Hi, I need one quadcopter with a three-level pastry box that opens by radio, for our bakery's stand at trade fairs. Our own events workshop will build it, fly it and mend it: one this year, no series. The pilot flies by live video in a netted hall, hovers over a catch table and lets three pastries go. They're flat puff pastries, each up to 100 mm wide, 70 long and 15 high, 100 g for all three, and they should be out within two seconds. People must see them before they drop, and the box must wipe clean. It should start from and land on a flat table with no stand.

Ready to fly with pastries it must stay under 1.4 kg, with thrust for at least twice its weight and two and a half minutes in the air. It travels with propellers on and flight battery out, in a case 350 x 350 x 260 mm inside. We own the batteries: four cells, 14.8 V, 1,300 mAh, 75 x 35 x 30 mm, 170 g, XT60 plug. The flight controller has to sit on the usual 30.5 mm square of M3 holes, and we want to reach its USB socket without opening anything. After a crash, a broken corner must be swapped at the stand with hand tools and no soldering. Between shows it hangs on two threads over the counter, battery out.

Cost matters in a middling way: no tooling for a single machine, but it has to look finished. We have printers, a lathe, a mill, a router, saws, welding and bending tools. Suppliers nearby do sheet metal, castings, moulding, rubber, plating, anodising, plastics and circuit boards. Nobody here or there works in carbon laminate.

## Design

**What the job asks**

x runs toward the tail from the rotors' centre; heights count from the top of the arms.

Adding up the pieces gives about 990 g without flight battery and pastries, still to be weighed, so I size on that: 990 + 170 + 100 = 1,260 g, or 12.4 N. The load cases are full thrust (2.4 g, taken as 2.5), a 5 g landing (my assumption) and hanging by the threads.

**1. Pastries below, battery above**

A box on top would drop its load past the propellers and take the battery's place. So the box hangs under the fuselage. Standing on its floor would save legs only while the box is nearly level, and a drop from the hover needs full tilt, so the craft stands on four legs.

**2. Three levels emptied by one slope**

A trapdoor in the floor would empty only the lowest level. Pushers need one mechanism per level. Sloping shelves with one rear door need a single actuator. I assume friction up to 0.45, which needs 24°; I aim for 30° or more.

The box is 83 mm deep inside and 124 wide. The lower levels are 22.2 mm high. The top one is 26.7, or 25.2 under the stud plate, because the open door overhangs it.

**3. A tilt set by hand**

From a box fixed at 30°, pastries would slide out during loading. A driven tilt must hold about 0.2 N m in a 2.5 g climb (0.42 kg, centre of mass roughly 20 mm off the pivot), more than the door servo's 0.18 N m stall. So the pivot is set by hand and held by friction.

- Disc springs press two brass sleeves against a steel knuckle with 410 N. At friction 0.2 and a mean radius of 2.6 mm that gives 2 x 0.2 x 410 x 2.6 = 430 N mm, twice the need.
- The range is 5° to 35.6° tail down. A steel tab under the wooden adapter plate stops it at 5°; the box roof meets the plate's front edge at 35.6°.
- The plate is 7 mm pine, about 16 g. It keeps the box's rising front edge 1.5 mm below the electronics' screw heads.
- The pivot lies 15 mm ahead of the rotors' centre, as door and servo hang behind the box. I estimate the flying centre of mass at 0 to 12 mm behind the rotors' centre.

**4. A door that the servo pulls up**

Horn (18.7 mm), rod (34 mm) and door form a four-bar linkage. The servo turns 88° for 85° of door, in 0.15 s at 600°/s.

- Wide open, the door's 60 g at 44 mm ask 26 N mm at the hinge. The rod's lever there is 6.5 mm, so it pulls 4 N; at 8 mm on the horn that is 0.032 N m.
- Shut at full tilt, pastries and door ask about 0.037 N m, and 0.09 in a 2.5 g climb.
- The servo is rated at 0.06 N m and stalls at 0.18, so a full-thrust climb at full tilt must be brief. There is no latch, so it must stay powered.
- At full tilt the door swings 4.4 mm clear of the table.

**5. A clear box without a mould**

Thermoforming or moulding needs a tool for one box. Acrylic sheet of 2 mm is bent hot at four corners and cemented, with the seam in the floor. It is clear but brittle. The shelves are 4 mm, which leaves 1.2 mm on each side of the M1.6 threads in their edges. A stud plate under the roof spreads the load of brackets, hinge and servo strip; its studs lie flush, and every roof nut is driven from above.

**6. Arms that unplug**

A one-piece frame would be scrapped by one broken corner. Here each arm carries its motor and a three-pole plug, and leaves with three screws.

Propellers of 127 mm beside a 44 mm fuselage, with 6.5 mm between, put the motors 184 mm apart across. Lengthwise they stand 162 mm apart.

The arms are 3 mm aluminium 7075. Thrust of 7.5 N at 70.7 mm from the floor's edge gives 530 N mm; at the 28 mm wide grooved root (I = 56 mm⁴) that is 530 x 1.58 / 56 = 15 MPa. A 5 g landing on one leg, with its foot rubbing, governs: (62 x 70.7 + 18.6 x 138.6) x 1.58 / 56 = 196 MPa, under 7075-T6's yield of about 480. Stiffness matters more: 3 x 71,700 x 46 / 70.7³ = 28 N/mm, or about 24 with the root's give. A 2 mm arm would keep only 0.4 mm above the wire groove.

Each motor pad runs down into a leg of two crossed ribs, 2.4 mm thick, so a new corner brings its own. At full tilt the swinging door reaches 135.6 mm below the top of the arms. The legs reach 140, which leaves 4.4 mm; an arm that takes a 5 g landing alone gives 62 / 24 = 2.6 mm. If that foot also rubs sideways at friction 0.3, the leg bends most 56 mm above the table: 62 x 0.3 x 56 / 80 = 13 MPa, which I expect solid PETG to bear across its layers; a printed leg must be loaded to show it. Epoxy bonds the pads to the arms, as tape would peel.

**7. Electronics within 40 mm**

Boards 36 mm square stand between walls 40 mm apart. The bought speed controller lies lowest, then the power board, then the flight controller. A header joins the upper two without a lead, and a 15 mm spacer lifts the USB socket to a side window that passes the plug's grip.

Each motor takes up to 16 A from a 20 A channel. All four together draw 64 A, above the battery plug's 60 A, so the flight controller's settings must cap the throttle; your packs' current limit is still to be asked.

The door has its own 6 V pack and receiver. The servo's lead runs down behind the tail and is tied under the floor, so that neither part of it reaches a propeller.

**Making**

- Laser-cut: floor plate (6061) and stud plate (5052), then drilled; brackets, pivot leaf and hinge leaves (DC01) and servo strip (S355), bent or curled and plated.
- Routed: arms, then anodised; acrylic box end; pine plate.
- Printed in PETG: shell, nose, camera holder, motor pads with their legs, root covers. In resin: tail.
- Laser-cut acrylic: box sleeve, shelves, door. Foam: battery pad.
- Turned: pivot sleeves. Bent wire: pushrod and hooks. Sawn: antenna tubes, hinge tube, shelf pins.
- Circuit boards: power board and flight controller.
- Bought: motors, propellers, speed controller, servo, camera, radios, aerials, plugs, door pack, straps, ties, springs, fasteners.

**Assembly and service**

1. Build each arm with motor, wires, plug and cover, and bond on the pad with its leg.
2. Press nuts, standoffs and dowels into the floor plate; bolt on the arms.
3. Build the board stack, push on the motor sockets, fit battery plug and video transmitter, loop the servo lead's tie loosely through the floor, and fit the tail.
4. Lower the shell with its receiver onto the dowels; eight arm screws hold it.
5. Slide in nose and camera together.
6. Screw pine plate and pivot leaf to the floor, and tie the plate to the shell.
7. Cement the box; fit stud plate, shelves, door, brackets and servo; close the sockets and gaps inside with silicone; hang the box on the M4 rod.
8. Strap on the door pack and receiver, tie the servo's lead, and fit the propellers last.

To fly, swing the hooks out and strap the flight battery to the deck, with door pack and receiver on top. For a rear arm, take the box off first. For a front arm, use a short hex key, as the box's lower front edge reaches under the nearest screw.

**Check against the brief**

- Three pastries, 100 g, visible: met, 100 x 70 x 15 mm each in clear levels of 124 x 83 x 22.2 mm.
- Out within two seconds: to be tested. At 35.6° and friction 0.45 they slide 83 mm in 0.28 s.
- Table start and landing: to be tested. The legs carry the craft with the box at full tilt, with 140 - 135.6 = 4.4 mm under the swinging door, so a hover drop needs no hand close to the unguarded propellers. A hard landing may still turn the box against its friction: at 5 g it asks 0.42 x 5 x 9.81 x 20 = 412 N mm of the pivot's 430. With pastries aboard at full tilt it asks 5 x 0.037 = 0.19 N m of the servo, just above its stall, so the door may give. Before release the pivot needs a second disc spring nested at each nut, and the door a latch or a stronger servo; none of these is in the model yet.
- Under 1.4 kg: about 1.26 kg, to be weighed.
- Twice its weight in thrust: 4 x 7.5 / 12.4 = 2.4, or about 2.3 with the throttle capped at 60 A, to be tested, as the box's corners lie under the rotor discs.
- Two and a half minutes: to be tested. 80% of 1.3 Ah at an estimated 21 A gives 3.0.
- Case: met as drawn, about 316 x 311 x 247 mm with the door shut. The legs set the height, 140 mm below the top of the arms and 107 above, at any tilt of the box.
- Battery, 30.5 mm holes, USB: met. The 75 mm pack lies on a 90 mm pad under both straps, the boards have the 30.5 mm square, and the 16 x 11 mm window passes a 10.6 x 8.5 mm grip.
- Live video, door by radio: to be tested in the hall. The camera looks at most 12.5° down, so the catch table needs a mark ahead of it.
- Corner swap: three screws and a plug, no soldering, but a rear corner also needs the box off; to be tried at the stand.
- Hanging: to be tested at the printed shell and the hooks' toes; the wire's bending, if one thread breaks and the whole craft swings on the other, has yet to be worked out.
- Wipes clean: partly. The box's corners are round, but two screw sockets and a split pin's flattened legs lie inside the door, and crumbs can lodge beside the shelves. So neutral-curing food-grade silicone fills the sockets, covers the pin's legs and closes the gaps beside the shelves; its hold on acrylic has to be tested. Food approval is open, and needs the makers' declarations for acrylic, cement and silicone.
- Cost: not costed, as quotes are still to be asked for; nothing needs a mould.
- Finished look: arms and floor are anodised and the steel plated; the prints have to be judged.

The model that follows doesn't have the silicone, which goes into the finished box before its first pastry.

design.py (build123d, millimetres) builds the pieces and their assembly, and ends with product, the parts list, where each made piece names the folder of its shop programs. Its other words: bodies: what moves as one, the first standing still; joins: how the copies of a body hold; joints: a tree, each at 0 in the pose drawn; holds_by: the pair that keeps a setting, or hand, or load; lifted: off the floor for this move; stops: copies that meet at the end of a range; loops: pins that close a linkage; cables: drawn only; order: each copy with the way it comes from, and how far; carries: the load of its use; yearly: how many are made in a year; drives: what moves each axis; tools: tool points with their payload; balances: it walks, flies, swims or balances. Part 1 of 3:

FILE: design.py
"""Racing quadcopter with a three-level pastry box, whose door a servo lifts.

The nose points to -x. Heights of the aircraft count from the top of its arms;
sizes of the box count from its pivot.
"""

from math import acos, asin, atan2, cos, degrees, hypot, radians, sin, sqrt, tan

from build123d import *


UP = (Align.CENTER, Align.CENTER, Align.MIN)
DOWN = (Align.CENTER, Align.CENTER, Align.MAX)
SIDES = (-1, 1)
M2_CLEAR, M3_CLEAR, M3_HEAD_ROOM = 2.4, 3.4, 6.2
CLINCH_HOLE, STUD_HOLE = 4.2, 3  # for self-clinching nuts and standoffs M3, and for studs M3
NUTS = {3: (5.5, 2.4, 4), 4: (7, 3.2, 5)}  # across flats, height, height with a nylon insert
INSERT_HOLE, INSERT_DEPTH = 4, 6  # for a heat-set insert M3 x 4

# Rotors
MOTOR_X, MOTOR_Y = 81, 92
BELL_D, BELL_BOTTOM, BELL_SHOULDER, BELL_TOP, BELL_TOP_D = 27.9, 5, 12.5, 14.8, 22
BASE_D, BASE_FLOOR, BASE_RIM = 24.5, 3, 4.5
MOTOR_PATTERN = (16, 19)  # standard 16 x 19 cross of M3 holes
ADAPTER_D, PROP_SEAT, STUD_D, STUD_TOP = 11, 18.3, 5, 33.3
SHAFT_D, BEARING_D, BEARING_W, TUBE_D, TUBE_TOP = 3, 8, 3, 9.6, 12  # MR83 bearings
BEARING_Z = (1.5, TUBE_TOP - BEARING_W)
STATOR_D, STATOR_H, STATOR_Z, TEETH, MAGNETS = 22, 4, 6.8, 12, 14
RING_BORE = 25.6
PROP_D, HUB_D, HUB_H, BLADES = 127, 12.5, 7.2, 3
# radius, chord, blade angle, thickness, height of the section's middle
BLADE = [(4.5, 7, 45, 2.4, 3.6), (11, 10.5, 37, 1.8, 3.6), (20, 15, 29, 1.5, 3.7), (31, 16.5, 23, 1.3, 4.2),
         (43, 14, 19, 1.1, 5.2), (54, 10, 16, 0.9, 6.2), (60.5, 6, 15, 0.7, 6.9), (PROP_D / 2 - 0.1, 2, 14, 0.5, 7.2)]
PROP_NUT_H = 5
# name, side along x, side along y, sense (1 is anticlockwise from above), angle of a blade
ROTORS = [("front left", -1, -1, -1, 52), ("rear left", 1, -1, 1, 72), ("rear right", 1, 1, -1, 102), ("front right", -1, 1, 1, 20)]

# Arms: x runs from the motor's axis toward the fuselage
ARM_SWEEP = 8
ARM_T = 3
ARM_HALF = [(-19.5, 8, 9), (-8, 15.5, 12), (10, 15.5, 12), (24, 10, 20), (71, 14, 20), (83, 14, 4), (90, 7, 3)]  # x, y, corner radius
SHAFT_ROOM = 7
ROOT_OUTER, ROOT_SPREAD, ROOT_INNER = 78, 10, 85.5  # the outer screws' inserts keep a full wall behind the shell's vents
ROOT_HOLES = [(ROOT_OUTER, -ROOT_SPREAD), (ROOT_OUTER, ROOT_SPREAD), (ROOT_INNER, 0)]
PLUG_W, PLUG_L, PLUG_R, PLUG_POLES, PLUG_H, SOCKET_H, PLUG_PLAY = 11.5, 5.2, 1.5, 3.5, 12, 7, 0.6  # MR30 pair with its rear sheaths
PLUG_AT, PLUG_SLOT = 76.5, (3.6, 10)  # passes the wires; the plug stands on its rim
GROOVE_W, GROOVE_DEPTH = 5.6, 1.6  # for the three motor wires
LEAD_SLOT_AT, LEAD_SLOT_L, GROOVE_END = 12.2, 11, PLUG_AT - GROOVE_W / 2
PAD_T, PAD_L, PAD_W, BUTTON_D, BUTTON_H = 4, 36, 29, 8, 2
LEG_REACH, LEG_ROOT, LEG_RIB = 140, 12, 2.4  # from the top of the arms to the table; at full tilt the door swings down to 135.6
COVER_T, COVER_START, COVER_RAMP, COVER_SKIN = 3.7, 50, 12, 0.8
COVER_INSET, COVER_BEVEL = 0.5, 2.5  # its sides stand back for the tilted box to pass

# Fuselage
HALF_W, WALL, FLOOR_T, ROOF, DECK = 22, 2, 2, 40, 28
INNER_W = HALF_W - WALL
FLOOR_FRONT, FLOOR_REAR = -86.5, 93.5
SHELL_FRONT = [(FLOOR_FRONT, FLOOR_T), (-92, 11), (-100.5, 20), (-100.5, 27.5), (-97.5, 30), (-100, 32), (-100, ROOF)]
SHELL_REAR = [(106.5, DECK), (98, 4), (95, FLOOR_T)]
STEP_TOP, STEP_FOOT, STEP_R = -11, -5, 7
SHELL_EDGE = 1.5
WELL_FRONT, WELL_REAR, WELL_HALF = -18.5, -1, 17
HUMP_X, HUMP_D, HUMP_H = -91, 17, 1.8
# x and z of one end, x and z of the other, width
SIDE_SLOTS = [(-70.4, 14.5, -66.6, 8.3, 4), (-62.6, 18.3, -57.2, 8.3, 4), (-82.5, 30.2, -70, 30.2, 4),
              (-61, 29.5, -63.5, 25, 2.6), (-28, 31.5, -31, 26, 3), (-76.5, 20.5, -79.6, 13.5, 3.2),
              (-95.8, 34.2, -96.3, 32.4, 3), (-89.3, 34.2, -89.8, 32.4, 3), (96.3, 19.5, 92.8, 11, 5)]
GILL_X, GILL_PITCH, GILLS, GILL_LOW, GILL_HIGH, GILL_LEAN, GILL_W = -47.6, 10, 3, 9, 17.5, 4.5, 6.4
PORT_X, PORT_PITCH, PORT_Z, PORT_D = -47.8, 8, 25.4, 4
WINDOW_X, WINDOW_L, WINDOW_SILL = -47, 16, 29  # passes the standard grip of a USB micro-B plug, 10.6 x 8.5
CAMERA_SLOT_X, CAMERA_SLOT_L, CAMERA_SLOT_H = -70.8, 24.5, 2
HEX_X, HEX_PITCH, HEX_COLUMNS, HEX_Z, HEX_RISE, HEX_R, HEX_BAND = -2.4, 9.3, 10, 13.4, 10, 4.1, 16.8
STRAP_X, STRAP_W, STRAP_T = (13.5, 63), 16, 1.2
STRAP_SLOT_L, STRAP_SLOT_H = 18, 2.8
BOSS_D, BOSS_H = 7.4, 7
FLOOR_WINDOWS, FLOOR_WINDOW_R = [(-54, 14, 18), (10, 32, 24)], 3  # x, length and width
BULKHEAD_POST, BULKHEAD_BEAM = 5, 4
DOWEL_D, DOWEL_L, DOWEL_Y, DOWEL_GRIP, LEAD_IN = 2, 6, INNER_W - BULKHEAD_POST / 2, 0.02, 0.5
NOSE = [(-101.5, ROOF), (-105.5, 38), (-109.5, 26), (-111, 17.5), (-111, 13), (-107.5, 7), (-92, 0)]
NOSE_CHEEK, TONGUE_END, TONGUE_L, TONGUE_LOW, FIT = 4.1, -84.5, 18.5, 10, 0.2
NOSE_ROOM = [(-115, 14), (-104, 14), (-104, 8.5), (-92, 2.8), (-80, 2.8), (-80, ROOF), (-99, ROOF), (-99, 37), (-115, 35)]
CAMERA_X, CAMERA_Z, CAMERA_TILT, TRUNNION_D, TRUNNION_DEPTH = -89.6, 23.5, 15, 13, 0.8
CAMERA_SIZE, CAMERA_DEPTH, LENS_D, LENS_L, CAMERA_SCREWS = 24, 9, 12, 15, 18.5
HOLDER_FACE, HOLDER_EAR = -2, 11
HOLDER_T = HOLDER_EAR / 2 + HOLDER_FACE
RUBBER_D, RUBBER_T, RUBBER_GAP, RUBBER_RECESS = 9, 1, 0.8, 0.3  # friction washers between holder and nose
CHEEK_RAMP = (2.5, 0.7)  # leads the washers in between the cheeks: length and depth
RUBBER_SEAT = HALF_W - NOSE_CHEEK - RUBBER_GAP
HOLDER_HALF = RUBBER_SEAT + RUBBER_RECESS
TAIL_BACK = [(101.5, 0), (110, DECK)]
TAIL_PLUG, TAIL_FRONT, TAIL_FOOT, TAIL_WALL, TAIL_HOLLOW = 86, 94, 8.5, 1.6, 99
TAIL_SCREW_X, TAIL_SCREW_Y, TAIL_SCREW_CLEAR, TAIL_PILOT, TAIL_PILOT_DEPTH = 89.5, 9, 2.4, 1.7, 5.2
SMA_Z, SMA_WALL, SMA_D, SMA_FLATS, SMA_WELL = 19, (102, 104), 6.35, 8, 10  # RP-SMA, 1/4-36 thread
COUPLING_D, COUPLING_L = 7.6, 8
COAX_D, COAX_START, COAX_L, COAX_RISE, HEAD_L, HEAD_W, LOBE_R = 4.4, 116, 35.5, 7, 18.5, 26, 5.5
MAST_X, MAST_Y, MAST_D, MAST_WALL, MAST_L, MAST_SPLAY, MAST_RAKE = -5, 6, 3, 0.6, 81, 13.5, 6
MAST_BOSS_D, MAST_BOSS_H, GLUE_PLAY = 6, 5, 0.12
WHIP_X, WHIP_Y, WHIP_L, WHIP_D, WHIP_SPLAY, WHIP_RAKE = -1.5, 14, 69, 1.6, 8.5, 7
HOOK_D, HOOK_X, HOOK_TOE, HOOK_STEM, HOOK_CRANK, HOOK_NECK = 1.4, (-50.8, 101.5), 2.5, 2.8, 55, 4
HOOK_BEND, HOOK_EYE, HOOK_WRAP, HOOK_TURN, HOOK_LOW = 2.1, 3, 235, 145, -WALL - HOOK_D / 2 - 0.7
HOOK_HOLE = 2.7  # from 2.4 up the toe swings out

# Board stack, on the standard 30.5 mm square
STACK_X, STACK_PITCH, BOARD, BOARD_T, BOARD_R, BOARD_HOLE = -37.5, 30.5, 36, 1.6, 2.5, 3.2
STACK_HOLES = [(sx * STACK_PITCH / 2, sy * STACK_PITCH / 2) for sx in SIDES for sy in SIDES]
STACK_GAPS = (4, 4, 15)  # spacers under speed controller, power board and flight controller; the first stand on the screws' nuts
LEVELS = [FLOOR_T + NUTS[3][1] + sum(STACK_GAPS[:k + 1]) + k * BOARD_T for k in range(len(STACK_GAPS))]
HEADER_X, HEADER_ROWS, HEADER_PITCH, HEADER_HOLE = -8.5, 5, 2, 0.8
HEADER_PIN, HEADER_L, TOP_SOCKET_H = 0.5, 17, 3.5  # the flight controller plugs onto the power board's header
HEADER_PINS = [(HEADER_X + (column - 0.5) * HEADER_PITCH, ((HEADER_ROWS - 1) / 2 - row) * HEADER_PITCH) for row in range(HEADER_ROWS) for column in range(2)]
PHASE_X, PHASE_Y, BATTERY_TAB = (10, 6.5, 3), 15.5, (9.5, 6)  # the speed controller's motor pads at each corner, and its two battery tabs
XT60_X, XT60_POLES, XT60_W, XT60_T, XT60_SCREWS, XT60_TOP, XT60_H = -13, 7.2, 15.8, 8.2, 25, 36, 16  # XT60 panel plug
XT60_FOOT, XT60_FLANGE, XT60_CUP, XT60_PLAY = XT60_TOP - XT60_H, 3, 3.5, 0.6  # it stands on two standoffs from the floor
SIGNAL_Y, CAMERA_SOCKET_Y, RADIO_SOCKET_Y = 4, -6.5, 7.8  # the power board's JST SH sockets
RECEIVER_X, RECEIVER, VIDEO_X, VIDEO = 38, (22, 14, 5), 42, (25, 18, 4.5)

# Battery seat and door supply on the deck
MAT_X, MAT = 51, (90, 28, 3)  # in flight a four-cell pack of 75 x 35 x 30 lies on this pad from its front edge, under both straps
CELL_D, CELL_PITCH, CELLS, PACK_X, PACK_W = 17.4, 16.6, 5, 49.7, 30
PACK_Z = DECK + MAT[2] + CELL_D / 2
DOOR_RX_X, DOOR_RX = 67.5, (42, 24, 9.6)
DOOR_RX_Z, DOOR_RX_HUMP = PACK_Z + CELL_D / 2, 3
JR_X, JR_Y, JR, JR_DEEP = 83.3, (-7, -3.5), (8, 2.6, 14), 7  # three-pin servo plugs, 2.54 mm pitch
BUCKLE_WIRE, BUCKLE_SPAN = 3, 10
LEAD_TIE_X, LEAD_TIE_W, LEAD_TIE_T = 82.5, 2.5, 1  # holds the servo's lead under the floor, clear of the propellers
LEAD_TIE_HEAD_L, LEAD_TIE_HEAD_W, LEAD_TIE_HEAD_H, LEAD_TIE_BUNDLE = 5, 4.7, 3.6, 4.5  # standard tie 2.5 x 100
LEAD_BRIDGE, LEAD_TIE_SLOT = 2.4, (2.5, LEAD_TIE_W + 1)  # the floor between the tie's two slots
LEAD_TIE_Z = FLOOR_T - sqrt(LEAD_TIE_BUNDLE ** 2 - LEAD_BRIDGE ** 2) / 2

# Adapter plate and box pivot
WOOD_FRONT, WOOD_T, WOOD_CORNER, WOOD_EDGE = -49.5, 7, 3, 1.5
WOOD_REAR, WOOD_POCKET_D = 54.5, 7
TIE_X, TIE_W, TIE_T, TIE_HEAD = 11.2, 4.8, 1.3, (7.9, 8, 5.6)
STEEL_T, BEND_R, LEAF_T, LEAF_CORNER, CURL = 1.5, 1.5, 1, 3, 270
PIVOT_ROD, PIVOT_ROD_L, PIVOT_CURL_R, PIVOT_LEAF_L, PIVOT_LEAF_W = 4, 80, 2.2, 31, 2 * HALF_W
PIVOT_LEAF_HOLES = [(-x, y) for x in (13.5, 24.5) for y in (-8, 8)]
PIVOT_X, PIVOT_Z, TILT = -15, -(WOOD_T + STEEL_T + PIVOT_CURL_R), 5
WOOD_HOLES = [(PIVOT_X + x, y) for x, y in PIVOT_LEAF_HOLES]
WOOD_POCKETS = [(STACK_X + x, y) for x, y in STACK_HOLES if x > 0]
BRACKET_Y, BRACKET_W, BRACKET_FOOT, BRACKET_TOP, BRACKET_CORNER, BRACKET_HOLES, PIVOT_HOLE = 33, 14.5, 32, 8.5, 2, (11, 26), 6
DISC_D, DISC_BORE, DISC_T, DISC_FREE, DISC_FITTED = 10, 4.2, 0.6, 0.85, 0.7  # disc springs under the pivot's nuts, pressed to 410 N
SLEEVE_D, SLEEVE_BORE, SLEEVE_CHAMFER, SLEEVE_L = 7, 4.2, 0.5, BRACKET_Y - STEEL_T - PIVOT_LEAF_W / 2
SPIGOT_D, SPIGOT_L, SPIGOT_CHAMFER = PIVOT_HOLE - 0.2, 1.2, 0.3  # seats a sleeve in its bracket

# Box
BOX_FRONT, BOX_RIM, BOX_W, BOX_TOP, BOX_H, BOX_WALL, BOX_R = -37, 48, 128, -16.5, 83, 2, 10
BOX_MID = BOX_TOP - BOX_H / 2
RIB_H, RIB_W, RIB_R, RIB_CORNER, END_EDGE = 1, 2, 10, (39, 15), 1.5
SHELF_T, SHELF_R, SHELF_PLAY = 4, 6, 0.25
HEAD_ROOM = 4.5  # the top level is higher by this, as the open door overhangs it
LEVEL_H = (BOX_H - 2 * BOX_WALL - 2 * SHELF_T - HEAD_ROOM) / 3
SHELF_Z = [BOX_MID - HEAD_ROOM / 2 + side * (LEVEL_H + SHELF_T) / 2 for side in (1, -1)]
SHELF_FRONT = BOX_FRONT + BOX_WALL
SHELF_SCREW_X, SHELF_SCREW, SHELF_CLEAR, SHELF_TAP, SHELF_TAP_DRILL = 33.5, 1.6, 2, 5.5, 1.25
PIN_Y, PIN_D, PIN_L, PIN_HOLE = 31, 1.5, 16, 1.6
SHELF_DRILL = 14.5  # as deep as so fine a drill reaches
DOOR_W, DOOR_T, DOOR_R, DOOR_OPEN, DOOR_MOST = 130, 4, 11, 47, 85
HINGE_ROD, HINGE_ROD_L, HINGE_CURL_R, HINGE_LEAF_L, HINGE_LEAF_W, HINGE_LEAF_HOLE = 3, 105, 1.7, 13.5, 14, 9
HINGE_X, HINGE_Z = BOX_RIM + DOOR_T - HINGE_CURL_R, BOX_TOP + LEAF_T + HINGE_CURL_R
LUG_Y, HINGE_PLAY, DOOR_DROP = 41, 0.3, 3.1
DOOR_GROUND = 1.3
DOOR_H = HINGE_Z - DOOR_DROP - (BOX_TOP - BOX_H) - DOOR_GROUND
ROOF_LEAF_Y = LUG_Y - HINGE_LEAF_W - HINGE_PLAY
BACKING_T, BACKING_W, BACKING_R, STUD_L = 1.5, 9, 2, 8  # the stud plate under the roof
HINGE_TUBE_D, HINGE_TUBE_WALL = 4.5, 0.5
HINGE_TUBE_L = 2 * (ROOF_LEAF_Y - HINGE_LEAF_W / 2 - HINGE_PLAY)

# Servo and linkage
SERVO_X, SERVO_Z = 83, 2.5
SERVO_L, SERVO_W, SERVO_AXIS, SERVO_UP, SERVO_DOWN, COLLAR_D, COLLAR_H = 22.8, 12.2, 6.1, 6.8, 15.9, 11.6, 4
EARS_L, EAR_T, EAR_PITCH, SPLINE_D, SPLINE_H = 32.3, 2.5, 27.8, 4.8, 3  # micro servo standard
SERVO_MID = SERVO_L / 2 - SERVO_AXIS
HORN_R, HORN_T, HORN_HUB_D, HORN_TIP_D, HORN_HOLE, HORN_HOLES, HORN_PITCH, HORN_ANGLE = 18.7, 1.5, 8, 5.4, 1.2, 7, 2.2, -38
HORN_FACE = SERVO_UP + COLLAR_H + SPLINE_H + 1.2
EAR_Y = HORN_FACE - HORN_T / 2
STRIP_W, STRIP_START, STRIP_RISER, STRIP_HOLES, TAB_W, TAB_H = 12, 12, 44, (19, 35), 5.5, 13
STRIP_T, STRIP_R, STRIP_CRANK = 2, 2, 60  # S355MC, the cold-forming grade, takes this radius
STRIP_FAR = EAR_Y + STRIP_T
STRIP_Y = STRIP_FAR - STRIP_W / 2
STRIP_TOP = SERVO_Z - SERVO_W / 2 - STRIP_R
STRIP_RISE = STRIP_TOP - STRIP_T - BOX_TOP
STRIP_KNEE = STRIP_RISER + STRIP_RISE / tan(radians(STRIP_CRANK))
EAR_X = [SERVO_X + SERVO_MID + side * EAR_PITCH / 2 for side in SIDES]
TAB_X = [SERVO_X + SERVO_MID + side * (SERVO_L / 2 + 0.25 + TAB_W / 2) for side in SIDES]
STOP_X, STOP_W = 64.5, 6  # a third tab, which stops the box under the wood
STOP_TOP = [(x, (-WOOD_T - PIVOT_Z + x * sin(radians(TILT))) / cos(radians(TILT))) for x in (STOP_X - STOP_W / 2, STOP_X + STOP_W / 2)]
STRIP_END, STRIP_NECK = TAB_X[1] + TAB_W / 2, STOP_X - STOP_W / 2 - 2
STRIP_RELIEF = EAR_Y - STRIP_R - 0.5
EYE_DROP = 20
EYE_OUT, EYE_D, EYE_HOLE, EYE_LEG, EYE_LEG_T = 2, 3.4, 1.6, 4.5, 0.55
ROD_D, ROD_BEND, ROD_TAIL, ROD_RUN = 1, 1.5, 2.5, 2.5


def turned(x, z, angle):
    """A point of the x-z plane, turned from +x toward +z."""
    c, s = cos(radians(angle)), sin(radians(angle))
    return x * c - z * s, x * s + z * c


def side_plane(y):
    """A sketch plane in x and z at this y; it extrudes toward -y."""
    return Plane.XZ.offset(-y)


EYE_SHUT = (HINGE_CURL_R + EYE_OUT, -EYE_DROP)  # from the hinge
EYE = Vector(HINGE_X, HINGE_Z) + Vector(turned(*EYE_SHUT, DOOR_OPEN))
HORN_TIP = Vector(SERVO_X, SERVO_Z) + Vector(turned(HORN_R, 0, HORN_ANGLE))
ROD_L, ROD_ANGLE = (EYE - HORN_TIP).length, degrees(atan2((EYE - HORN_TIP).Y, (EYE - HORN_TIP).X))


def horn_angle(door):
    """The horn's angle with the door opened so far."""
    reach = Vector(HINGE_X - SERVO_X, HINGE_Z - SERVO_Z) + Vector(turned(*EYE_SHUT, door))
    return degrees(atan2(reach.Y, reach.X) + acos((HORN_R ** 2 + reach.length ** 2 - ROD_L ** 2) / (2 * HORN_R * reach.length)))


MOTOR_HOLES = [turned(side * span / 2, 0, angle) for span, angle in zip(MOTOR_PATTERN, (45, 135)) for side in SIDES]
ARM_PLACES = [Location((sx * MOTOR_X, sy * MOTOR_Y, 0), -sy * (90 + sx * ARM_SWEEP)) for _, sx, sy, _, _ in ROTORS]
ROOT_SCREWS = [(arm * Pos(x, y)).position for arm in ARM_PLACES for x, y in ROOT_HOLES]
BOSSES, ROOT_NUTS = [p for k, p in enumerate(ROOT_SCREWS) if k % 3 < 2], ROOT_SCREWS[2::3]
ROOF_HOLES = ([(0, side * (BRACKET_Y - y)) for side in SIDES for y in BRACKET_HOLES] + [(x, STRIP_Y) for x in STRIP_HOLES]
              + [(HINGE_X - HINGE_LEAF_HOLE, side * ROOF_LEAF_Y) for side in SIDES])
CLINCH_NUTS = [(p.X, p.Y) for p in ROOT_NUTS] + WOOD_HOLES
STANDOFFS = [(XT60_X, side * XT60_SCREWS / 2) for side in SIDES]
DOWELS = [(TIE_X, side * DOWEL_Y) for side in SIDES]
MAST_PLACES = [Pos(MAST_X, side * MAST_Y, DECK) * Rot(-side * MAST_SPLAY, MAST_RAKE, 0) for side in SIDES]
WHIP_PLACE = Pos(WHIP_X, WHIP_Y, DECK) * Rot(-WHIP_SPLAY, WHIP_RAKE, 0)


# ---------------------------------------------------------------- airframe

def arm_outline():
    corners = ARM_HALF + [(x, -y, r) for x, y, r in reversed(ARM_HALF)]
    with BuildSketch() as outline:
        Polygon(*[(x, y) for x, y, _ in reversed(corners)], align=None)
        for x, y, r in corners:
            fillet(outline.vertices().sort_by_distance((x, y, 0))[0], r)
    return outline.sketch


def make_arm():
    with BuildPart() as arm:
        extrude(arm_outline(), amount=-ARM_T)
        with BuildSketch():
            Circle(SHAFT_ROOM / 2)
            with Locations(*MOTOR_HOLES, *ROOT_HOLES):
                Circle(M3_CLEAR / 2)
            with Locations((LEAD_SLOT_AT, 0)):
                SlotOverall(LEAD_SLOT_L, GROOVE_W)
            with Locations((PLUG_AT, 0)):
                SlotOverall(PLUG_SLOT[1], PLUG_SLOT[0], rotation=90)
        extrude(amount=-ARM_T, mode=Mode.SUBTRACT)
        with BuildSketch(Plane.XY.offset(-ARM_T)):
            SlotCenterPoint(((LEAD_SLOT_AT + GROOVE_END) / 2, 0), (GROOVE_END, 0), GROOVE_W)
        extrude(amount=GROOVE_DEPTH, mode=Mode.SUBTRACT)
    return arm.part


def make_motor_pad():
    with BuildPart() as pad:
        with BuildSketch():
            RectangleRounded(PAD_L, PAD_W, PAD_W / 2 - 1)
        extrude(amount=-PAD_T)
        fillet(pad.edges().group_by(Axis.Z)[0], 1)
        foot = ARM_T + BUTTON_H - LEG_REACH
        for plane in (Plane.XZ, Plane.YZ):  # the leg's crossed ribs, which pass between the motor's screws
            with BuildSketch(plane):
                Polygon((-LEG_ROOT, -PAD_T), (0.5 - BUTTON_D / 2, foot), (BUTTON_D / 2 - 0.5, foot), (LEG_ROOT, -PAD_T), align=None)
            extrude(amount=LEG_RIB / 2, both=True)
        with BuildSketch(Plane.XZ):  # the button that it lands on, under a cone that prints without support
            with BuildLine():
                Polyline((0, foot - BUTTON_H), (0, foot + BUTTON_D / 2), (BUTTON_D / 2, foot))
                TangentArc((0, foot - BUTTON_H), (BUTTON_D / 2, foot), tangent=(1, 0))
            make_face()
        revolve(axis=Axis.Z)
        with Locations(*MOTOR_HOLES):  # the screws' heads bear on the arm, and locate the pad
            Hole(M3_HEAD_ROOM / 2)
    return pad.part


def make_root_cover():
    end, half = ARM_HALF[-1][0], ARM_HALF[-2][1] - COVER_INSET
    with BuildPart() as cover:
        extrude(arm_outline(), amount=-COVER_T)
        with BuildSketch(Plane.XZ):
            Polygon((COVER_START, 0), (COVER_START, -1), (COVER_START + COVER_RAMP, -COVER_T), (end, -COVER_T), (end, 0), align=None)
        extrude(amount=HALF_W, both=True, mode=Mode.INTERSECT)
        with BuildSketch(Plane.YZ) as section:
            Rectangle(2 * half, COVER_T, align=(Align.CENTER, Align.MAX))
            chamfer(section.vertices().group_by(Axis.Y)[0], COVER_BEVEL)
        extrude(amount=end, mode=Mode.INTERSECT)
        with BuildSketch():  # the screws' heads bear on the arm, and locate the cover
            with Locations((ROOT_INNER, 0)):
                Circle(M3_HEAD_ROOM / 2)
            for side in SIDES:
                SlotCenterPoint((ROOT_OUTER, side * half), (ROOT_OUTER, side * ROOT_SPREAD), M3_HEAD_ROOM)
        extrude(amount=-COVER_T, mode=Mode.SUBTRACT)
        with BuildSketch():  # room for the wires to turn up into the plug
            with Locations((COVER_START + COVER_RAMP, 0)):
                RectangleRounded(PLUG_AT + PLUG_SLOT[0] / 2 - COVER_START - COVER_RAMP, PLUG_SLOT[1], 1, align=(Align.MIN, Align.CENTER))
        extrude(amount=COVER_SKIN - COVER_T, mode=Mode.SUBTRACT)
    return cover.part


def floor_outline():
    """With its windows and clearance holes."""
    with BuildSketch() as outline:
        with Locations(((FLOOR_FRONT + FLOOR_REAR) / 2, 0)):
            RectangleRounded(FLOOR_REAR - FLOOR_FRONT, 2 * HALF_W, 1)
        with Locations(*BOSSES, *[(STACK_X + x, y) for x, y in STACK_HOLES]):
            Circle(M3_CLEAR / 2, mode=Mode.SUBTRACT)
        with Locations(*[(TAIL_SCREW_X, side * TAIL_SCREW_Y) for side in SIDES]):
            Circle(TAIL_SCREW_CLEAR / 2, mode=Mode.SUBTRACT)
        with Locations(*[arm * Pos(PLUG_AT, 0) for arm in ARM_PLACES]):  # a mated plug and socket pass through
            RectangleRounded(PLUG_L + PLUG_PLAY, PLUG_W + PLUG_PLAY, PLUG_R, mode=Mode.SUBTRACT)
        for x, length, width in FLOOR_WINDOWS:
            with Locations((x, 0)):
                RectangleRounded(length, width, FLOOR_WINDOW_R, mode=Mode.SUBTRACT)
        with Locations((LEAD_TIE_X, 0)), GridLocations(LEAD_BRIDGE + LEAD_TIE_SLOT[0], 0, 2, 1):
            RectangleRounded(*LEAD_TIE_SLOT, 0.4, mode=Mode.SUBTRACT)
    return outline.sketch


def make_floor_plate():
    with BuildPart() as plate:
        extrude(floor_outline(), amount=FLOOR_T)
        with Locations(*CLINCH_NUTS, *STANDOFFS):
            Hole(CLINCH_HOLE / 2)
        with Locations(*DOWELS):
            Hole((DOWEL_D - DOWEL_GRIP) / 2)
    return plate.part


def stepped_profile(inset):
    """The side view from roof to deck, overlong at both ends, less a wall of this thickness."""
    shift = inset * tan(atan2(ROOF - DECK, STEP_FOOT - STEP_TOP) / 2)
    top, foot = (STEP_TOP - shift, ROOF - inset), (STEP_FOOT - shift, DECK - inset)
    with BuildSketch(Plane.XZ) as profile:
        Polygon((-120, 0), (120, 0), (120, DECK - inset), foot, top, (-120, ROOF - inset), align=None)
        fillet(profile.vertices().sort_by_distance((*top, 0))[0], STEP_R - inset)
        fillet(profile.vertices().sort_by_distance((*foot, 0))[0], STEP_R + inset)
    return profile.sketch


def side_openings():
    with BuildSketch(Plane.XZ) as openings:
        for column in range(HEX_COLUMNS):
            with Locations((HEX_X + column * HEX_PITCH, HEX_Z)), GridLocations(0, HEX_RISE, 1, 3 - column % 2):
                RegularPolygon(HEX_R, 6)
        with Locations((0, HEX_Z)):
            Rectangle(240, HEX_BAND, mode=Mode.INTERSECT)
        fillet(openings.vertices(), 0.7)
        gills = [(x := GILL_X + k * GILL_PITCH, GILL_LOW, x - GILL_LEAN, GILL_HIGH, GILL_W) for k in range(GILLS)]
        for x0, z0, x1, z1, width in SIDE_SLOTS + gills:
            SlotCenterPoint(((x0 + x1) / 2, (z0 + z1) / 2), (x1, z1), width)
        with Locations((PORT_X, PORT_Z)), GridLocations(PORT_PITCH, 0, 3, 1):
            Circle(PORT_D / 2)
        with Locations((WINDOW_X, WINDOW_SILL)):  # reaches the flight controller's USB socket, and notches the roof's edge
            RectangleRounded(WINDOW_L, ROOF + WALL - WINDOW_SILL, 1.2, align=(Align.CENTER, Align.MIN))
        with Locations((CAMERA_SLOT_X, ROOF - WALL - CAMERA_SLOT_H)):
            RectangleRounded(CAMERA_SLOT_L, CAMERA_SLOT_H + 2 * WALL, 1.2, align=(Align.CENTER, Align.MIN))
        with Locations(*[(x, DECK - WALL) for x in STRAP_X]):
            Rectangle(STRAP_SLOT_L, STRAP_SLOT_H, align=(Align.CENTER, Align.MAX))
        with Locations((CAMERA_X, CAMERA_Z)):
            Circle(M3_CLEAR / 2)
    return openings.sketch


def make_shell():
    with BuildPart() as shell:
        extrude(stepped_profile(0), amount=HALF_W, both=True)
        fillet([e for e in shell.edges() if e.center().Z > DECK - 1 and abs(e.center().Y) > HALF_W - 1], SHELL_EDGE)
        extrude(stepped_profile(WALL), amount=INNER_W, both=True, mode=Mode.SUBTRACT)
        with BuildSketch(Plane.XZ):
            Polygon(*reversed(SHELL_FRONT + [(SHELL_REAR[0][0], ROOF)] + SHELL_REAR), align=None)
        extrude(amount=HALF_W, both=True, mode=Mode.INTERSECT)
        with BuildSketch(Plane.XZ):  # hump over the camera
            with BuildLine():
                Polyline((HUMP_X, ROOF + HUMP_H), (HUMP_X, ROOF), (HUMP_X + HUMP_D / 2, ROOF))
                TangentArc((HUMP_X, ROOF + HUMP_H), (HUMP_X + HUMP_D / 2, ROOF), tangent=(1, 0))
            make_face()
        revolve(axis=Axis((HUMP_X, 0, 0), (0, 0, 1)))
        with Locations(((WELL_FRONT + WELL_REAR) / 2, 0, DECK)):  # well and ledge for the battery plug
            Box(WELL_REAR - WELL_FRONT, 2 * WELL_HALF, ROOF, align=UP, mode=Mode.SUBTRACT)
            Box(WELL_REAR - WELL_FRONT, 2 * INNER_W, WALL, align=DOWN)
        with BuildSketch(Plane.YZ.offset(WELL_FRONT)):  # notch that passes over the battery plug, with a lead-in
            half = XT60_W / 2 + XT60_PLAY
            Polygon((-half - 1, DECK - WALL), (half + 1, DECK - WALL), (half, DECK - WALL + 1), (half, DECK), (-half, DECK), (-half, DECK - WALL + 1), align=None)
        extrude(amount=XT60_X + XT60_T / 2 + XT60_PLAY - WELL_FRONT, mode=Mode.SUBTRACT)
        with Locations(*MAST_PLACES):
            with Locations((0, 0, -1)):
                Cylinder(MAST_BOSS_D / 2, MAST_BOSS_H + 1, align=UP)
            Cylinder(MAST_D / 2 + GLUE_PLAY, MAST_BOSS_H, align=UP, mode=Mode.SUBTRACT)
            Hole(MAST_D / 2 - MAST_WALL, 2 * WALL)
        with Locations(WHIP_PLACE):
            with Locations((0, 0, -1)):
                Cylinder(WHIP_D / 2 + 1.4, MAST_BOSS_H + 1, align=UP)
            Cylinder(WHIP_D / 2 + GLUE_PLAY, MAST_BOSS_H, align=UP, mode=Mode.SUBTRACT)
        with Locations((HOOK_X[0], 0, ROOF), (HOOK_X[1], 0, DECK)):
            Hole(HOOK_HOLE / 2, WALL)
        with BuildSketch(Plane.XY.offset(FLOOR_T)):  # bosses for the arm screws
            for p in BOSSES:
                wall = INNER_W if p.Y > 0 else -INNER_W
                with Locations((p.X, p.Y)):
                    Circle(BOSS_D / 2)
                with Locations((p.X, (p.Y + wall) / 2)):
                    Rectangle(BOSS_D - 1, abs(wall - p.Y))
        extrude(amount=BOSS_H)
        with Locations(*[(p.X, p.Y, FLOOR_T) for p in BOSSES]):
            Cylinder(INSERT_HOLE / 2, INSERT_DEPTH, align=UP, mode=Mode.SUBTRACT)
        with BuildSketch(Plane.YZ.offset(TIE_X)):  # bulkhead that props the walls apart under the tie
            with Locations((0, FLOOR_T)):
                height = DECK - WALL - STRAP_SLOT_H - FLOOR_T
                Rectangle(2 * INNER_W, height, align=(Align.CENTER, Align.MIN))
                RectangleRounded(2 * (INNER_W - BULKHEAD_POST), 2 * (height - BULKHEAD_BEAM), 3, mode=Mode.SUBTRACT)
        extrude(amount=TIE_W / 2 + 0.3, both=True)
        with Locations(*[Location((x, y, FLOOR_T), (180, 0, 0)) for x, y in DOWELS]):
            CounterSinkHole(DOWEL_D / 2 + FIT, DOWEL_D / 2 + FIT + LEAD_IN, DOWEL_L - 1, 90)
        openings = side_openings()
        for side in SIDES:
            extrude(Pos(0, side * INNER_W) * openings, amount=WALL, dir=(0, side, 0), mode=Mode.SUBTRACT)
            with Locations(Location((CAMERA_X, side * HALF_W, CAMERA_Z), (90, 0, 0))):
                Cylinder(TRUNNION_D / 2, 2 * TRUNNION_DEPTH, mode=Mode.SUBTRACT)
    return shell.part


def make_nose():
    seam = [(x - FIT, z) for x, z in [(FLOOR_FRONT, 0)] + SHELL_FRONT]
    with BuildPart() as nose:
        with BuildSketch(Plane.XZ):
            Polygon(*NOSE, *seam, align=None)
        extrude(amount=HALF_W, both=True)
        with BuildSketch(Plane.XZ):  # tongues that reach into the shell
            with Locations((TONGUE_END, TONGUE_LOW)):
                Rectangle(TONGUE_L, ROOF - WALL - FIT - TONGUE_LOW, align=(Align.MAX, Align.MIN))
        extrude(amount=INNER_W - FIT, both=True)
        with BuildSketch(Plane.XZ):  # room for the camera; the lens stops on the sill and the brow of its window
            Polygon(*NOSE_ROOM, align=None)
        extrude(amount=HALF_W - NOSE_CHEEK, both=True, mode=Mode.SUBTRACT)
        with BuildSketch(Plane.XY.offset(TONGUE_LOW)):  # ramps at the tongues' ends
            with Locations((TONGUE_END, 0)):
                Trapezoid(2 * (HALF_W - NOSE_CHEEK + CHEEK_RAMP[1]), CHEEK_RAMP[0], degrees(atan2(*CHEEK_RAMP)), rotation=90, align=(Align.CENTER, Align.MIN))
        extrude(amount=ROOF, mode=Mode.SUBTRACT)
        with Locations(Location((CAMERA_X, 0, CAMERA_Z), (90, 0, 0))):
            Hole(M3_CLEAR / 2)
    return nose.part


def make_camera_holder():
    # Its origin is the camera's tilt axis
    with BuildPart() as holder:
        with Locations((HOLDER_FACE - HOLDER_T / 2, 0, 0)):
            Box(HOLDER_T, 2 * HOLDER_HALF, CAMERA_SIZE - 4)
        for y in (HOLDER_HALF, -CAMERA_SIZE / 2 - 0.3):
            with BuildSketch(side_plane(y)):
                Circle(HOLDER_EAR / 2)
                Rectangle(HOLDER_EAR / 2, HOLDER_EAR, align=(Align.MAX, Align.CENTER))
            extrude(amount=HOLDER_HALF - CAMERA_SIZE / 2 - 0.3)
        with Locations(*[Location((0, side * HOLDER_HALF, 0), (-90 * side, 0, 0)) for side in SIDES]):  # recesses that keep the friction washers
            CounterBoreHole(INSERT_HOLE / 2, RUBBER_D / 2 + 0.1, RUBBER_RECESS, HOLDER_HALF)
        with Locations(Plane.YZ):
            Hole(LENS_D / 2 + 0.25)
            with GridLocations(CAMERA_SCREWS, 0, 2, 1):
                Hole(M2_CLEAR / 2)
    return holder.part


def make_tail():
    seam = [(x + FIT, z) for x, z in SHELL_REAR + [(FLOOR_REAR, FLOOR_T), (FLOOR_REAR, 0)]]
    lean = (SHELL_REAR[0][0] - SHELL_REAR[1][0]) / (SHELL_REAR[0][1] - SHELL_REAR[1][1])
    top = DECK - WALL - FIT
    with BuildPart() as tail:
        with BuildSketch(Plane.XZ):
            Polygon(*seam, *TAIL_BACK, align=None)
        extrude(amount=HALF_W, both=True)
        back = tail.faces().sort_by(SortBy.AREA)[-1]
        fillet(back.edges().sort_by(Axis.Z)[1:], 2)
        with BuildSketch(Plane.XZ):  # plug that reaches into the shell
            Polygon((TAIL_PLUG, FLOOR_T), (SHELL_REAR[1][0], FLOOR_T), (SHELL_REAR[1][0] + lean * (top - FLOOR_T), top),
                    (TAIL_FRONT, top), (TAIL_FRONT, TAIL_FOOT), (TAIL_PLUG, TAIL_FOOT), align=None)
        extrude(amount=INNER_W - FIT, both=True)
        with BuildSketch(Plane.XZ):  # hollow on both sides of the antenna's jack
            Polygon((TAIL_PLUG, TAIL_FOOT), (TAIL_HOLLOW, TAIL_FOOT), (TAIL_HOLLOW + lean * (top - TAIL_WALL - TAIL_FOOT), top - TAIL_WALL),
                    (TAIL_PLUG, top - TAIL_WALL), align=None)
        hollow = tail.pending_faces[0]
        for side in SIDES:
            extrude(Pos(0, side * (SMA_WELL / 2 + TAIL_WALL)) * hollow, amount=INNER_W - FIT - 2 * TAIL_WALL - SMA_WELL / 2, dir=(0, side, 0), mode=Mode.SUBTRACT)
        with Locations((SMA_WALL[0], 0, top)):  # channel whose sides keep the jack's hexagon from turning
            Box(SMA_WALL[0] - TAIL_FRONT, SMA_FLATS + 2 * FIT, top - SMA_Z + SMA_WELL / 2, align=(Align.MAX, Align.CENTER, Align.MAX), mode=Mode.SUBTRACT)
        with Locations(Location((SMA_WALL[1], 0, SMA_Z), (0, 90, 0))):
            Hole(SMA_D / 2 + FIT)
            Cylinder(SMA_WELL / 2, 20, align=UP, mode=Mode.SUBTRACT)
        with Locations((HOOK_X[1] + HOOK_D, 0, DECK + HOOK_LOW - HOOK_D)):  # passes under the hook's toe
            Box(10, 3, top - DECK - HOOK_LOW + HOOK_D, align=(Align.MAX, Align.CENTER, Align.MIN), mode=Mode.SUBTRACT)
        with Locations(*[(TAIL_SCREW_X, side * TAIL_SCREW_Y, FLOOR_T) for side in SIDES]):
            Cylinder(TAIL_PILOT / 2, TAIL_PILOT_DEPTH, align=UP, mode=Mode.SUBTRACT)
    return tail.part


def make_antenna_tube():
    with BuildPart() as tube:
        with BuildSketch():
            Circle(MAST_D / 2)
            Circle(MAST_D / 2 - MAST_WALL, mode=Mode.SUBTRACT)
        extrude(amount=MAST_L)
    return tube.part


def make_hook():
    """A wire hook for hanging the craft up; its toe lies under the deck."""
    toe = -HOOK_BEND - HOOK_TOE
    with BuildPart() as hook:
        with BuildLine(Plane.XZ) as path:
            Line((toe, HOOK_LOW), (-HOOK_BEND, HOOK_LOW))
            JernArc((-HOOK_BEND, HOOK_LOW), (1, 0), HOOK_BEND, 90)
            stem = Line((0, HOOK_LOW + HOOK_BEND), (0, HOOK_LOW + HOOK_BEND + HOOK_STEM))
            crank = CenterArc(stem @ 1 - (HOOK_BEND, 0), HOOK_BEND, 0, HOOK_CRANK)
            neck = Line(crank @ 1, crank @ 1 + crank % 1 * HOOK_NECK)
            CenterArc(neck @ 1 + turned(HOOK_EYE, 0, HOOK_CRANK), HOOK_EYE, 180 + HOOK_CRANK, -HOOK_WRAP)
        with BuildSketch(Plane.YZ.offset(toe)):
            with Locations((0, HOOK_LOW)):
                Circle(HOOK_D / 2)
        sweep(path=path.wire())
    return hook.part


def make_battery_pad():
    with BuildPart() as pad:
        with BuildSketch():
            RectangleRounded(MAT[0], MAT[1], 1.5)
        extrude(amount=MAT[2])
    return pad.part


# ---------------------------------------------------------------- motors and propellers, bought

def make_motor_base():
    with BuildPart() as base:
        with BuildSketch(Plane.XZ):
            Polygon((SHAFT_ROOM / 2, 0), (BASE_D / 2, 0), (BELL_D / 2 - 0.3, BASE_RIM), (BELL_D / 2 - 1.3, BASE_RIM), (BASE_D / 2 - 0.3, BASE_FLOOR),
                    (TUBE_D / 2, BASE_FLOOR), (TUBE_D / 2, TUBE_TOP), (SHAFT_ROOM / 2, TUBE_TOP), align=None)
        revolve(axis=Axis.Z)
        with Locations((0, 0, BEARING_Z[0] + BEARING_W)):
            Cylinder(BEARING_D / 2, TUBE_TOP, align=DOWN, mode=Mode.SUBTRACT)
        with Locations((0, 0, BEARING_Z[1])):
            Cylinder(BEARING_D / 2, BEARING_W, align=UP, mode=Mode.SUBTRACT)
        with Locations((0, 0, BASE_FLOOR - 0.3)), PolarLocations(BELL_D / 2, 4):  # air windows
            Box(8, 9, 1.8, mode=Mode.SUBTRACT)
        with BuildSketch():  # the leads leave downward
            with Locations((9.4, 0)):
                RectangleRounded(4.6, GROOVE_W, 1)
        extrude(amount=BASE_FLOOR, mode=Mode.SUBTRACT)
        with Locations(*MOTOR_HOLES):
            Cylinder(1.5, BASE_FLOOR, align=UP, mode=Mode.SUBTRACT)
    return base.part


def make_motor_stator():
    with BuildPart() as stator:
        with BuildSketch(Plane.XY.offset(STATOR_Z)):
            Circle(STATOR_D / 2)
            Circle(STATOR_D / 2 - 0.9, mode=Mode.SUBTRACT)
            with PolarLocations(STATOR_D / 2, TEETH, 180 / TEETH):
                Rectangle(3, 1.2, mode=Mode.SUBTRACT)
            with PolarLocations(8, TEETH):
                Rectangle(5, 1.4)
            Circle(TUBE_D / 2 + 1.2)
            Circle(TUBE_D / 2, mode=Mode.SUBTRACT)
        extrude(amount=STATOR_H)
    return stator.part


def make_motor_windings():
    with BuildPart() as windings:
        with Locations((0, 0, STATOR_Z + STATOR_H / 2)), PolarLocations(8, TEETH):
            Box(3.8, 3, STATOR_H + 3.2)
            Box(3.8, 1.4, STATOR_H, mode=Mode.SUBTRACT)
        with Locations((0, 0, STATOR_Z - 2)):  # the wire that joins the coils
            Cylinder(9.6, 0.8, align=UP)
            Cylinder(8.4, 0.8, align=UP, mode=Mode.SUBTRACT)
    return windings.part


def make_motor_bearing():
    with BuildPart() as bearing:
        Cylinder(BEARING_D / 2, BEARING_W, align=UP)
        with BuildSketch(Plane.XY, Plane.XY.offset(BEARING_W - 0.2)):  # the shields lie back from the rings
            Circle(BEARING_D / 2 - 0.7)
            Circle(SHAFT_D / 2 + 0.6, mode=Mode.SUBTRACT)
        extrude(amount=0.2, mode=Mode.SUBTRACT)
        Hole(SHAFT_D / 2 + 0.02)
    return bearing.part


def make_motor_bell():
    skirt = BELL_SHOULDER - 1
    with BuildPart() as bell:
        with BuildSketch(Plane.XZ):
            Polygon((0, 0.3), (SHAFT_D / 2, 0.3), (SHAFT_D / 2, 0.9), (1.15, 0.9), (1.15, BEARING_Z[0] - 0.05), (SHAFT_D / 2, BEARING_Z[0] - 0.05),
                    (SHAFT_D / 2, TUBE_TOP + 0.05), (2.1, TUBE_TOP + 0.05), (3.5, BELL_TOP - 1.5), (BELL_TOP_D / 2 - 0.3, BELL_TOP - 1.5),
                    (RING_BORE / 2, skirt), (BELL_D / 2, skirt), (BELL_D / 2, BELL_SHOULDER), (BELL_TOP_D / 2, BELL_TOP), (ADAPTER_D / 2, BELL_TOP),
                    (ADAPTER_D / 2, PROP_SEAT), (STUD_D / 2, PROP_SEAT), (STUD_D / 2, STUD_TOP - 0.5), (STUD_D / 2 - 0.5, STUD_TOP), (0, STUD_TOP), align=None)
        revolve(axis=Axis.Z)
        with BuildSketch(Plane.XY.offset(BELL_SHOULDER)):  # cooling windows
            with PolarLocations(9.3, 5):
                RectangleRounded(5, 6.5, 2)
        extrude(amount=BELL_TOP - BELL_SHOULDER, mode=Mode.SUBTRACT)
    return bell.part


def make_motor_magnets():
    """The steel ring of the bell, with its magnets."""
    with BuildPart() as ring:
        with BuildSketch(Plane.XY.offset(BELL_BOTTOM)):
            Circle(BELL_D / 2)
            Circle(RING_BORE / 2, mode=Mode.SUBTRACT)
        extrude(amount=BELL_SHOULDER - 1 - BELL_BOTTOM)
        with Locations((0, 0, STATOR_Z + STATOR_H / 2)), PolarLocations(STATOR_D / 2 + 1.15, MAGNETS):
            Box(1.8, 4, STATOR_H + 1)
    return ring.part


def make_motor_circlip():
    with BuildPart() as clip:
        with BuildSketch(Plane.XY.offset(BEARING_Z[0] - 0.55)):
            Circle(2.6)
            Circle(1.15, mode=Mode.SUBTRACT)
            Rectangle(3, 1.9, align=(Align.MIN, Align.CENTER), mode=Mode.SUBTRACT)
        extrude(amount=0.5)
    return clip.part


def propeller(sense):
    """Three blades of 5 x 4 inch; the leading edge is the higher one."""
    with BuildPart() as blade:
        for radius, chord, angle, thick, height in BLADE:
            with BuildSketch(Plane.YZ.offset(radius)):
                with BuildLine(Location((0, height), sense * angle)):
                    lead, trail = (sense * chord / 2, 0), (-sense * chord / 2, 0)
                    Spline(lead, (sense * chord * 0.35, thick * 0.65), (sense * chord * 0.1, thick * 0.85), (-sense * chord * 0.25, thick * 0.55), trail)
                    Spline(trail, (sense * chord * 0.2, -thick * 0.15), lead)
                make_face()
        loft()
    with BuildPart() as prop:
        Cylinder(HUB_D / 2, HUB_H, align=UP)
        with PolarLocations(0, BLADES):
            add(blade.part)
        Hole(STUD_D / 2 + 0.02)
    return prop.part


def make_propeller_cw():
    return propeller(-1)


def make_propeller_ccw():
    return propeller(1)


def make_propeller_nut():
    with BuildPart() as nut:
        with BuildSketch():
            RegularPolygon(4, 6, major_radius=False)
        extrude(amount=PROP_NUT_H - 1.3)
        Cone(5.25, 4.6, 1, align=UP)
        Cylinder(3.7, PROP_NUT_H, align=UP)
        fillet(nut.edges().group_by(Axis.Z)[-1], 0.7)
        Hole(STUD_D / 2)
    return nut.part


PLUG_NOSE = (4, 10.3, 6)  # the socket's nose, which enters the plug: thickness, width and length


def make_arm_plug():
    # It stands on the arm's root and reaches up through the floor
    with BuildPart() as plug:
        with BuildSketch():
            RectangleRounded(PLUG_L, PLUG_W, PLUG_R)
        extrude(amount=PLUG_H)
        with BuildSketch(Plane.XY.offset(PLUG_H)):
            RectangleRounded(PLUG_NOSE[0] + 0.1, PLUG_NOSE[1] + 0.1, 1)
            with GridLocations(0, PLUG_POLES, 1, 3):
                Circle(1, mode=Mode.SUBTRACT)
        extrude(amount=-PLUG_NOSE[2] - 0.1, mode=Mode.SUBTRACT)
    return plug.part

def make_arm_socket():
    # It hangs on the speed controller's wires and is pushed onto the plug by hand; its origin lies on the plug's rim
    with BuildPart() as socket:
        with BuildSketch():
            RectangleRounded(PLUG_L, PLUG_W, PLUG_R)
        extrude(amount=SOCKET_H)
        with BuildSketch():
            RectangleRounded(*PLUG_NOSE[:2], 1)
            with GridLocations(0, PLUG_POLES, 1, 3):
                Circle(1, mode=Mode.SUBTRACT)
        extrude(amount=-PLUG_NOSE[2])
    return socket.part


# ---------------------------------------------------------------- boards and radios

def stack_board(header=True):
    with BuildSketch() as board:
        RectangleRounded(BOARD, BOARD, BOARD_R)
        with Locations(*STACK_HOLES):
            Circle(BOARD_HOLE / 2, mode=Mode.SUBTRACT)
        if header:
            with Locations(*HEADER_PINS):
                Circle(HEADER_HOLE / 2, mode=Mode.SUBTRACT)
    return board.sketch


def make_power_board():
    with BuildPart() as board:
        extrude(stack_board(), amount=BOARD_T)
    return board.part


def make_flight_controller():
    with BuildPart() as board:
        extrude(stack_board(), amount=BOARD_T)
    return board.part


def header_strip():
    with BuildSketch() as strip:
        with Locations((HEADER_X, 0)):
            Rectangle(2 * HEADER_PITCH, HEADER_ROWS * HEADER_PITCH)
        with Locations(*HEADER_PINS):
            Rectangle(HEADER_PIN, HEADER_PIN, mode=Mode.SUBTRACT)
    return strip.sketch


def make_speed_controller():
    """Four controllers on one board: battery tabs behind, signal socket in front, three motor pads at each corner."""
    with BuildPart() as board:
        with BuildSketch():
            add(stack_board(header=False))
            with Locations((BOARD / 2, 0)), GridLocations(0, XT60_POLES, 1, 2):
                Rectangle(*BATTERY_TAB, align=(Align.MIN, Align.CENTER))
        extrude(amount=BOARD_T)
        with GridLocations(4.4, 5.4, 6, 4):  # power transistors, underneath
            Box(3.3, 3.3, 1, align=DOWN)
        with Locations((0, 0, BOARD_T)):
            with GridLocations(9, 7, 2, 2):  # processors
                Box(4, 4, 0.9, align=UP)
            with Locations((13, 0)):  # current shunt
                Box(6.3, 3.2, 0.9, align=UP)
            with Locations(*[(sx * x, sy * PHASE_Y) for sx in SIDES for sy in SIDES for x in PHASE_X]):  # tinned pads
                Box(2.4, 4, 1, align=UP)
            with Locations((-BOARD / 2, 0)):  # JST SH socket, eight poles
                Box(4.3, 10, 2.9, align=(Align.MIN, Align.CENTER, Align.MIN))
                with Locations((0, 0, 1.5)):
                    Box(1, 9, 1.8, align=(Align.MIN, Align.CENTER, Align.CENTER), mode=Mode.SUBTRACT)
    return board.part


def make_stack_header():
    with BuildPart() as header:
        extrude(header_strip(), amount=2)
        with Locations(*[(x, y, -BOARD_T - 1) for x, y in HEADER_PINS]):
            Box(HEADER_PIN, HEADER_PIN, HEADER_L, align=UP)
        chamfer(header.edges().group_by(Axis.Z)[-1], 0.15)
    return header.part


def make_stack_socket():
    """It hangs under the flight controller."""
    with BuildPart() as socket:
        extrude(header_strip(), amount=-TOP_SOCKET_H)
        with Locations(*[(x, y, -0.5) for x, y in HEADER_PINS]):
            Box(HEADER_PIN, HEADER_PIN, BOARD_T + 1.5, align=UP)
    return socket.part


def make_battery_plug():
    """Its origin lies under the flange, which stands on the standoffs."""
    with BuildPart() as plug:
        with BuildSketch() as body:
            Rectangle(XT60_T, XT60_W)
            chamfer(body.vertices().group_by(Axis.Y)[-1], 2.5)
        extrude(amount=XT60_H)
        with BuildSketch(Plane.XY.offset(XT60_H)) as mouth:
            Rectangle(XT60_T - 1.6, XT60_W - 1.6)
            chamfer(mouth.vertices().group_by(Axis.Y)[-1], 2)
        extrude(amount=-7.5, mode=Mode.SUBTRACT)
        with BuildSketch():
            SlotOverall(XT60_SCREWS + XT60_T, XT60_T, rotation=90)
            with GridLocations(0, XT60_SCREWS, 1, 2):
                Circle(BOARD_HOLE / 2, mode=Mode.SUBTRACT)
        extrude(amount=XT60_FLANGE)
        with Locations((0, 0, -XT60_CUP)), GridLocations(0, XT60_POLES, 1, 2):
            Cylinder(1.75, XT60_H + XT60_CUP - 1, align=UP)
    return plug.part


def make_camera():
    with BuildPart() as camera:
        with BuildSketch(Plane.YZ.offset(HOLDER_FACE)):
            RectangleRounded(CAMERA_SIZE, CAMERA_SIZE, 2.5)
        extrude(amount=CAMERA_DEPTH)
        with Locations(Location((HOLDER_FACE, 0, 0), (0, -90, 0))):
            Cylinder(LENS_D / 2, LENS_L, align=UP)
            with Locations((0, 0, LENS_L)):
                Cone(LENS_D / 2 - 3, LENS_D / 2 - 1, 1.2, align=DOWN, mode=Mode.SUBTRACT)
            with GridLocations(0, CAMERA_SCREWS, 1, 2):
                Cylinder(1, 5, align=DOWN, mode=Mode.SUBTRACT)
        with Locations((HOLDER_FACE + CAMERA_DEPTH, 0, -4)):  # keyed socket in its back, plugged before the nose goes in
            Box(2, 5.5, 3, mode=Mode.SUBTRACT)
    return camera.part


def shielded_module(length, width, height):
    with BuildPart() as module:
        with BuildSketch():
            RectangleRounded(length, width, 1)
        extrude(amount=height - 1.5)
        Box(length - 6, width - 2, height, align=UP)
    return module.part


def make_flight_receiver():
    return shielded_module(*RECEIVER)


def make_video_transmitter():
    return shielded_module(*VIDEO)


def make_antenna_jack():
    """Along z, from the inner face of the tail's wall."""
    with BuildPart() as jack:
        with BuildSketch():
            RegularPolygon(SMA_FLATS / 2, 6, major_radius=False)
        extrude(amount=-2)
        Cylinder(SMA_D / 2, 7.5, align=UP)
        Cylinder(1.8, 6, align=DOWN)
    return jack.part


def make_video_antenna():
    """Along x, from the face of its coupling sleeve, by which it is screwed on; the stiff lead rises a little."""
    bend = Location((COAX_START - SMA_WALL[1], 0, 0), (0, -COAX_RISE, 0))
    lobes = HEAD_W - 2 * LOBE_R
    with BuildPart() as antenna:
        with Locations(Plane.YZ):
            Cylinder(COUPLING_D / 2, COUPLING_L, align=UP)
            Cylinder(3.2, COAX_START - SMA_WALL[1], align=UP)
            Cylinder(SMA_D / 2, 6, align=UP, mode=Mode.SUBTRACT)
        with Locations(bend * Location((-1, 0, 0), (0, 90, 0))):
            Cylinder(COAX_D / 2, COAX_L + 1, align=UP)
        with Locations(bend * Location((COAX_L, 0, 0), (0, 90, 0))):
            Cone(2.8, 3.8, 4, align=DOWN)
        with BuildPart() as head:
            with BuildSketch(Plane(bend * Plane.YZ.offset(COAX_L).location)) as clover:
                Rectangle(HEAD_W - 9, HEAD_W - 9)
                with GridLocations(lobes, lobes, 2, 2):
                    Circle(LOBE_R)
                fillet(clover.vertices(), 3)
            extrude(amount=HEAD_L)
            fillet([e for f in head.faces().sort_by(Axis.X)[::len(head.faces()) - 1] for e in f.edges()], 2.8)
    return antenna.part


def make_whip():
    with BuildPart() as whip:
        Cylinder(WHIP_D / 2, WHIP_L - 1, align=UP)
        with Locations((0, 0, WHIP_L)):
            Cylinder(WHIP_D / 2 + 0.3, 7, align=DOWN)
        fillet(whip.edges().group_by(Axis.Z)[-1], 0.7)
    return whip.part


# ---------------------------------------------------------------- door supply, straps and tie, bought

def make_door_pack():
    with BuildPart() as pack:
        with BuildSketch(Plane.XZ) as cells:
            with GridLocations(CELL_PITCH, 0, CELLS, 1):
                Circle(CELL_D / 2)
            fillet([v for v in cells.vertices() if abs(v.Y) > 1], 5)
        extrude(amount=PACK_W / 2, both=True)
        fillet([e for f in pack.faces().filter_by(Plane.XZ) for e in f.edges()], 1.5)
        Box((CELLS - 1) * CELL_PITCH, PACK_W - 5, CELL_D - 1.5)  # the sleeve spans the cells
    return pack.part


def make_door_receiver():
    length, width, height = DOOR_RX
    with BuildPart() as receiver:
        Box(length, width, height, align=UP)
        fillet(receiver.edges().filter_by(Axis.Z), 1)
        with Locations((length / 2, 0, height)):
            Box(length - 10, width - 3, DOOR_RX_HUMP, align=(Align.MAX, Align.CENTER, Align.MIN))
        with BuildSketch(Plane.XY.offset(height / 2)):  # seam of the case
            Rectangle(length + 1, width + 1)
            Rectangle(length - 0.8, width - 0.8, mode=Mode.SUBTRACT)
        extrude(amount=0.4, mode=Mode.SUBTRACT)
        with Locations((JR_X - DOOR_RX_X, 0, height + DOOR_RX_HUMP)), GridLocations(0, JR_Y[1] - JR_Y[0], 1, 5):
            Box(JR[0] + 0.1, JR[1] + 0.1, JR_DEEP, align=DOWN, mode=Mode.SUBTRACT)
    return receiver.part


def make_servo_plug():
    with BuildPart() as plug:
        Box(*JR, align=UP)
        with Locations((0, -JR[1] / 2, JR[2] - 4)), GridLocations(2.54, 0, 3, 1):
            Box(1.5, 0.8, 2.5, mode=Mode.SUBTRACT)
    return plug.part


STRAP_LOW, STRAP_OUT = DECK - WALL - STRAP_T / 2, HALF_W + STRAP_T / 2
STRAP_BELOW = [(-STRAP_OUT, DECK + 0.5), (-STRAP_OUT, STRAP_LOW), (STRAP_OUT, STRAP_LOW), (STRAP_OUT, DECK + 0.5)]
RX_TOP = DOOR_RX_Z + DOOR_RX[2] + DOOR_RX_HUMP + STRAP_T / 2
# y and z of the buckle's lower bar, and its lean toward the middle
BUCKLES = [(-22.5, 40.5, 5), (-15.2, 52.3, 8)]


def buckle_bars(y, z, lean):
    return (y, z), (y + BUCKLE_SPAN * sin(radians(lean)), z + BUCKLE_SPAN * cos(radians(lean)))


def strap(buckle, rising, over, slack=False):
    """A hook-and-loop strap: sewn round the buckle's lower bar, led through the fuselage and folded round the upper bar."""
    with BuildPart() as band:
        with BuildSketch(Plane.YZ):
            lower, upper = buckle_bars(*buckle)
            with BuildLine():
                Polyline(lower, *rising, *STRAP_BELOW, over[0])
                (Spline if slack else Polyline)(*over, upper)
                offset(amount=STRAP_T / 2)
            make_face()
            sewn = [Vector(y - STRAP_T + 0.1, z) for y, z in (lower, *rising)]  # the end that is sewn back
            for start, end in zip(sewn, sewn[1:]):
                SlotCenterPoint((start + end) / 2, end, STRAP_T)
            with Locations(lower, upper):
                Circle(BUCKLE_WIRE / 2 + STRAP_T + 0.4)
        extrude(amount=STRAP_W / 2, both=True)
        add(Pos(0, *lower) * Rot(-buckle[2], 0, 0) * buckle_ring())
    return band.part
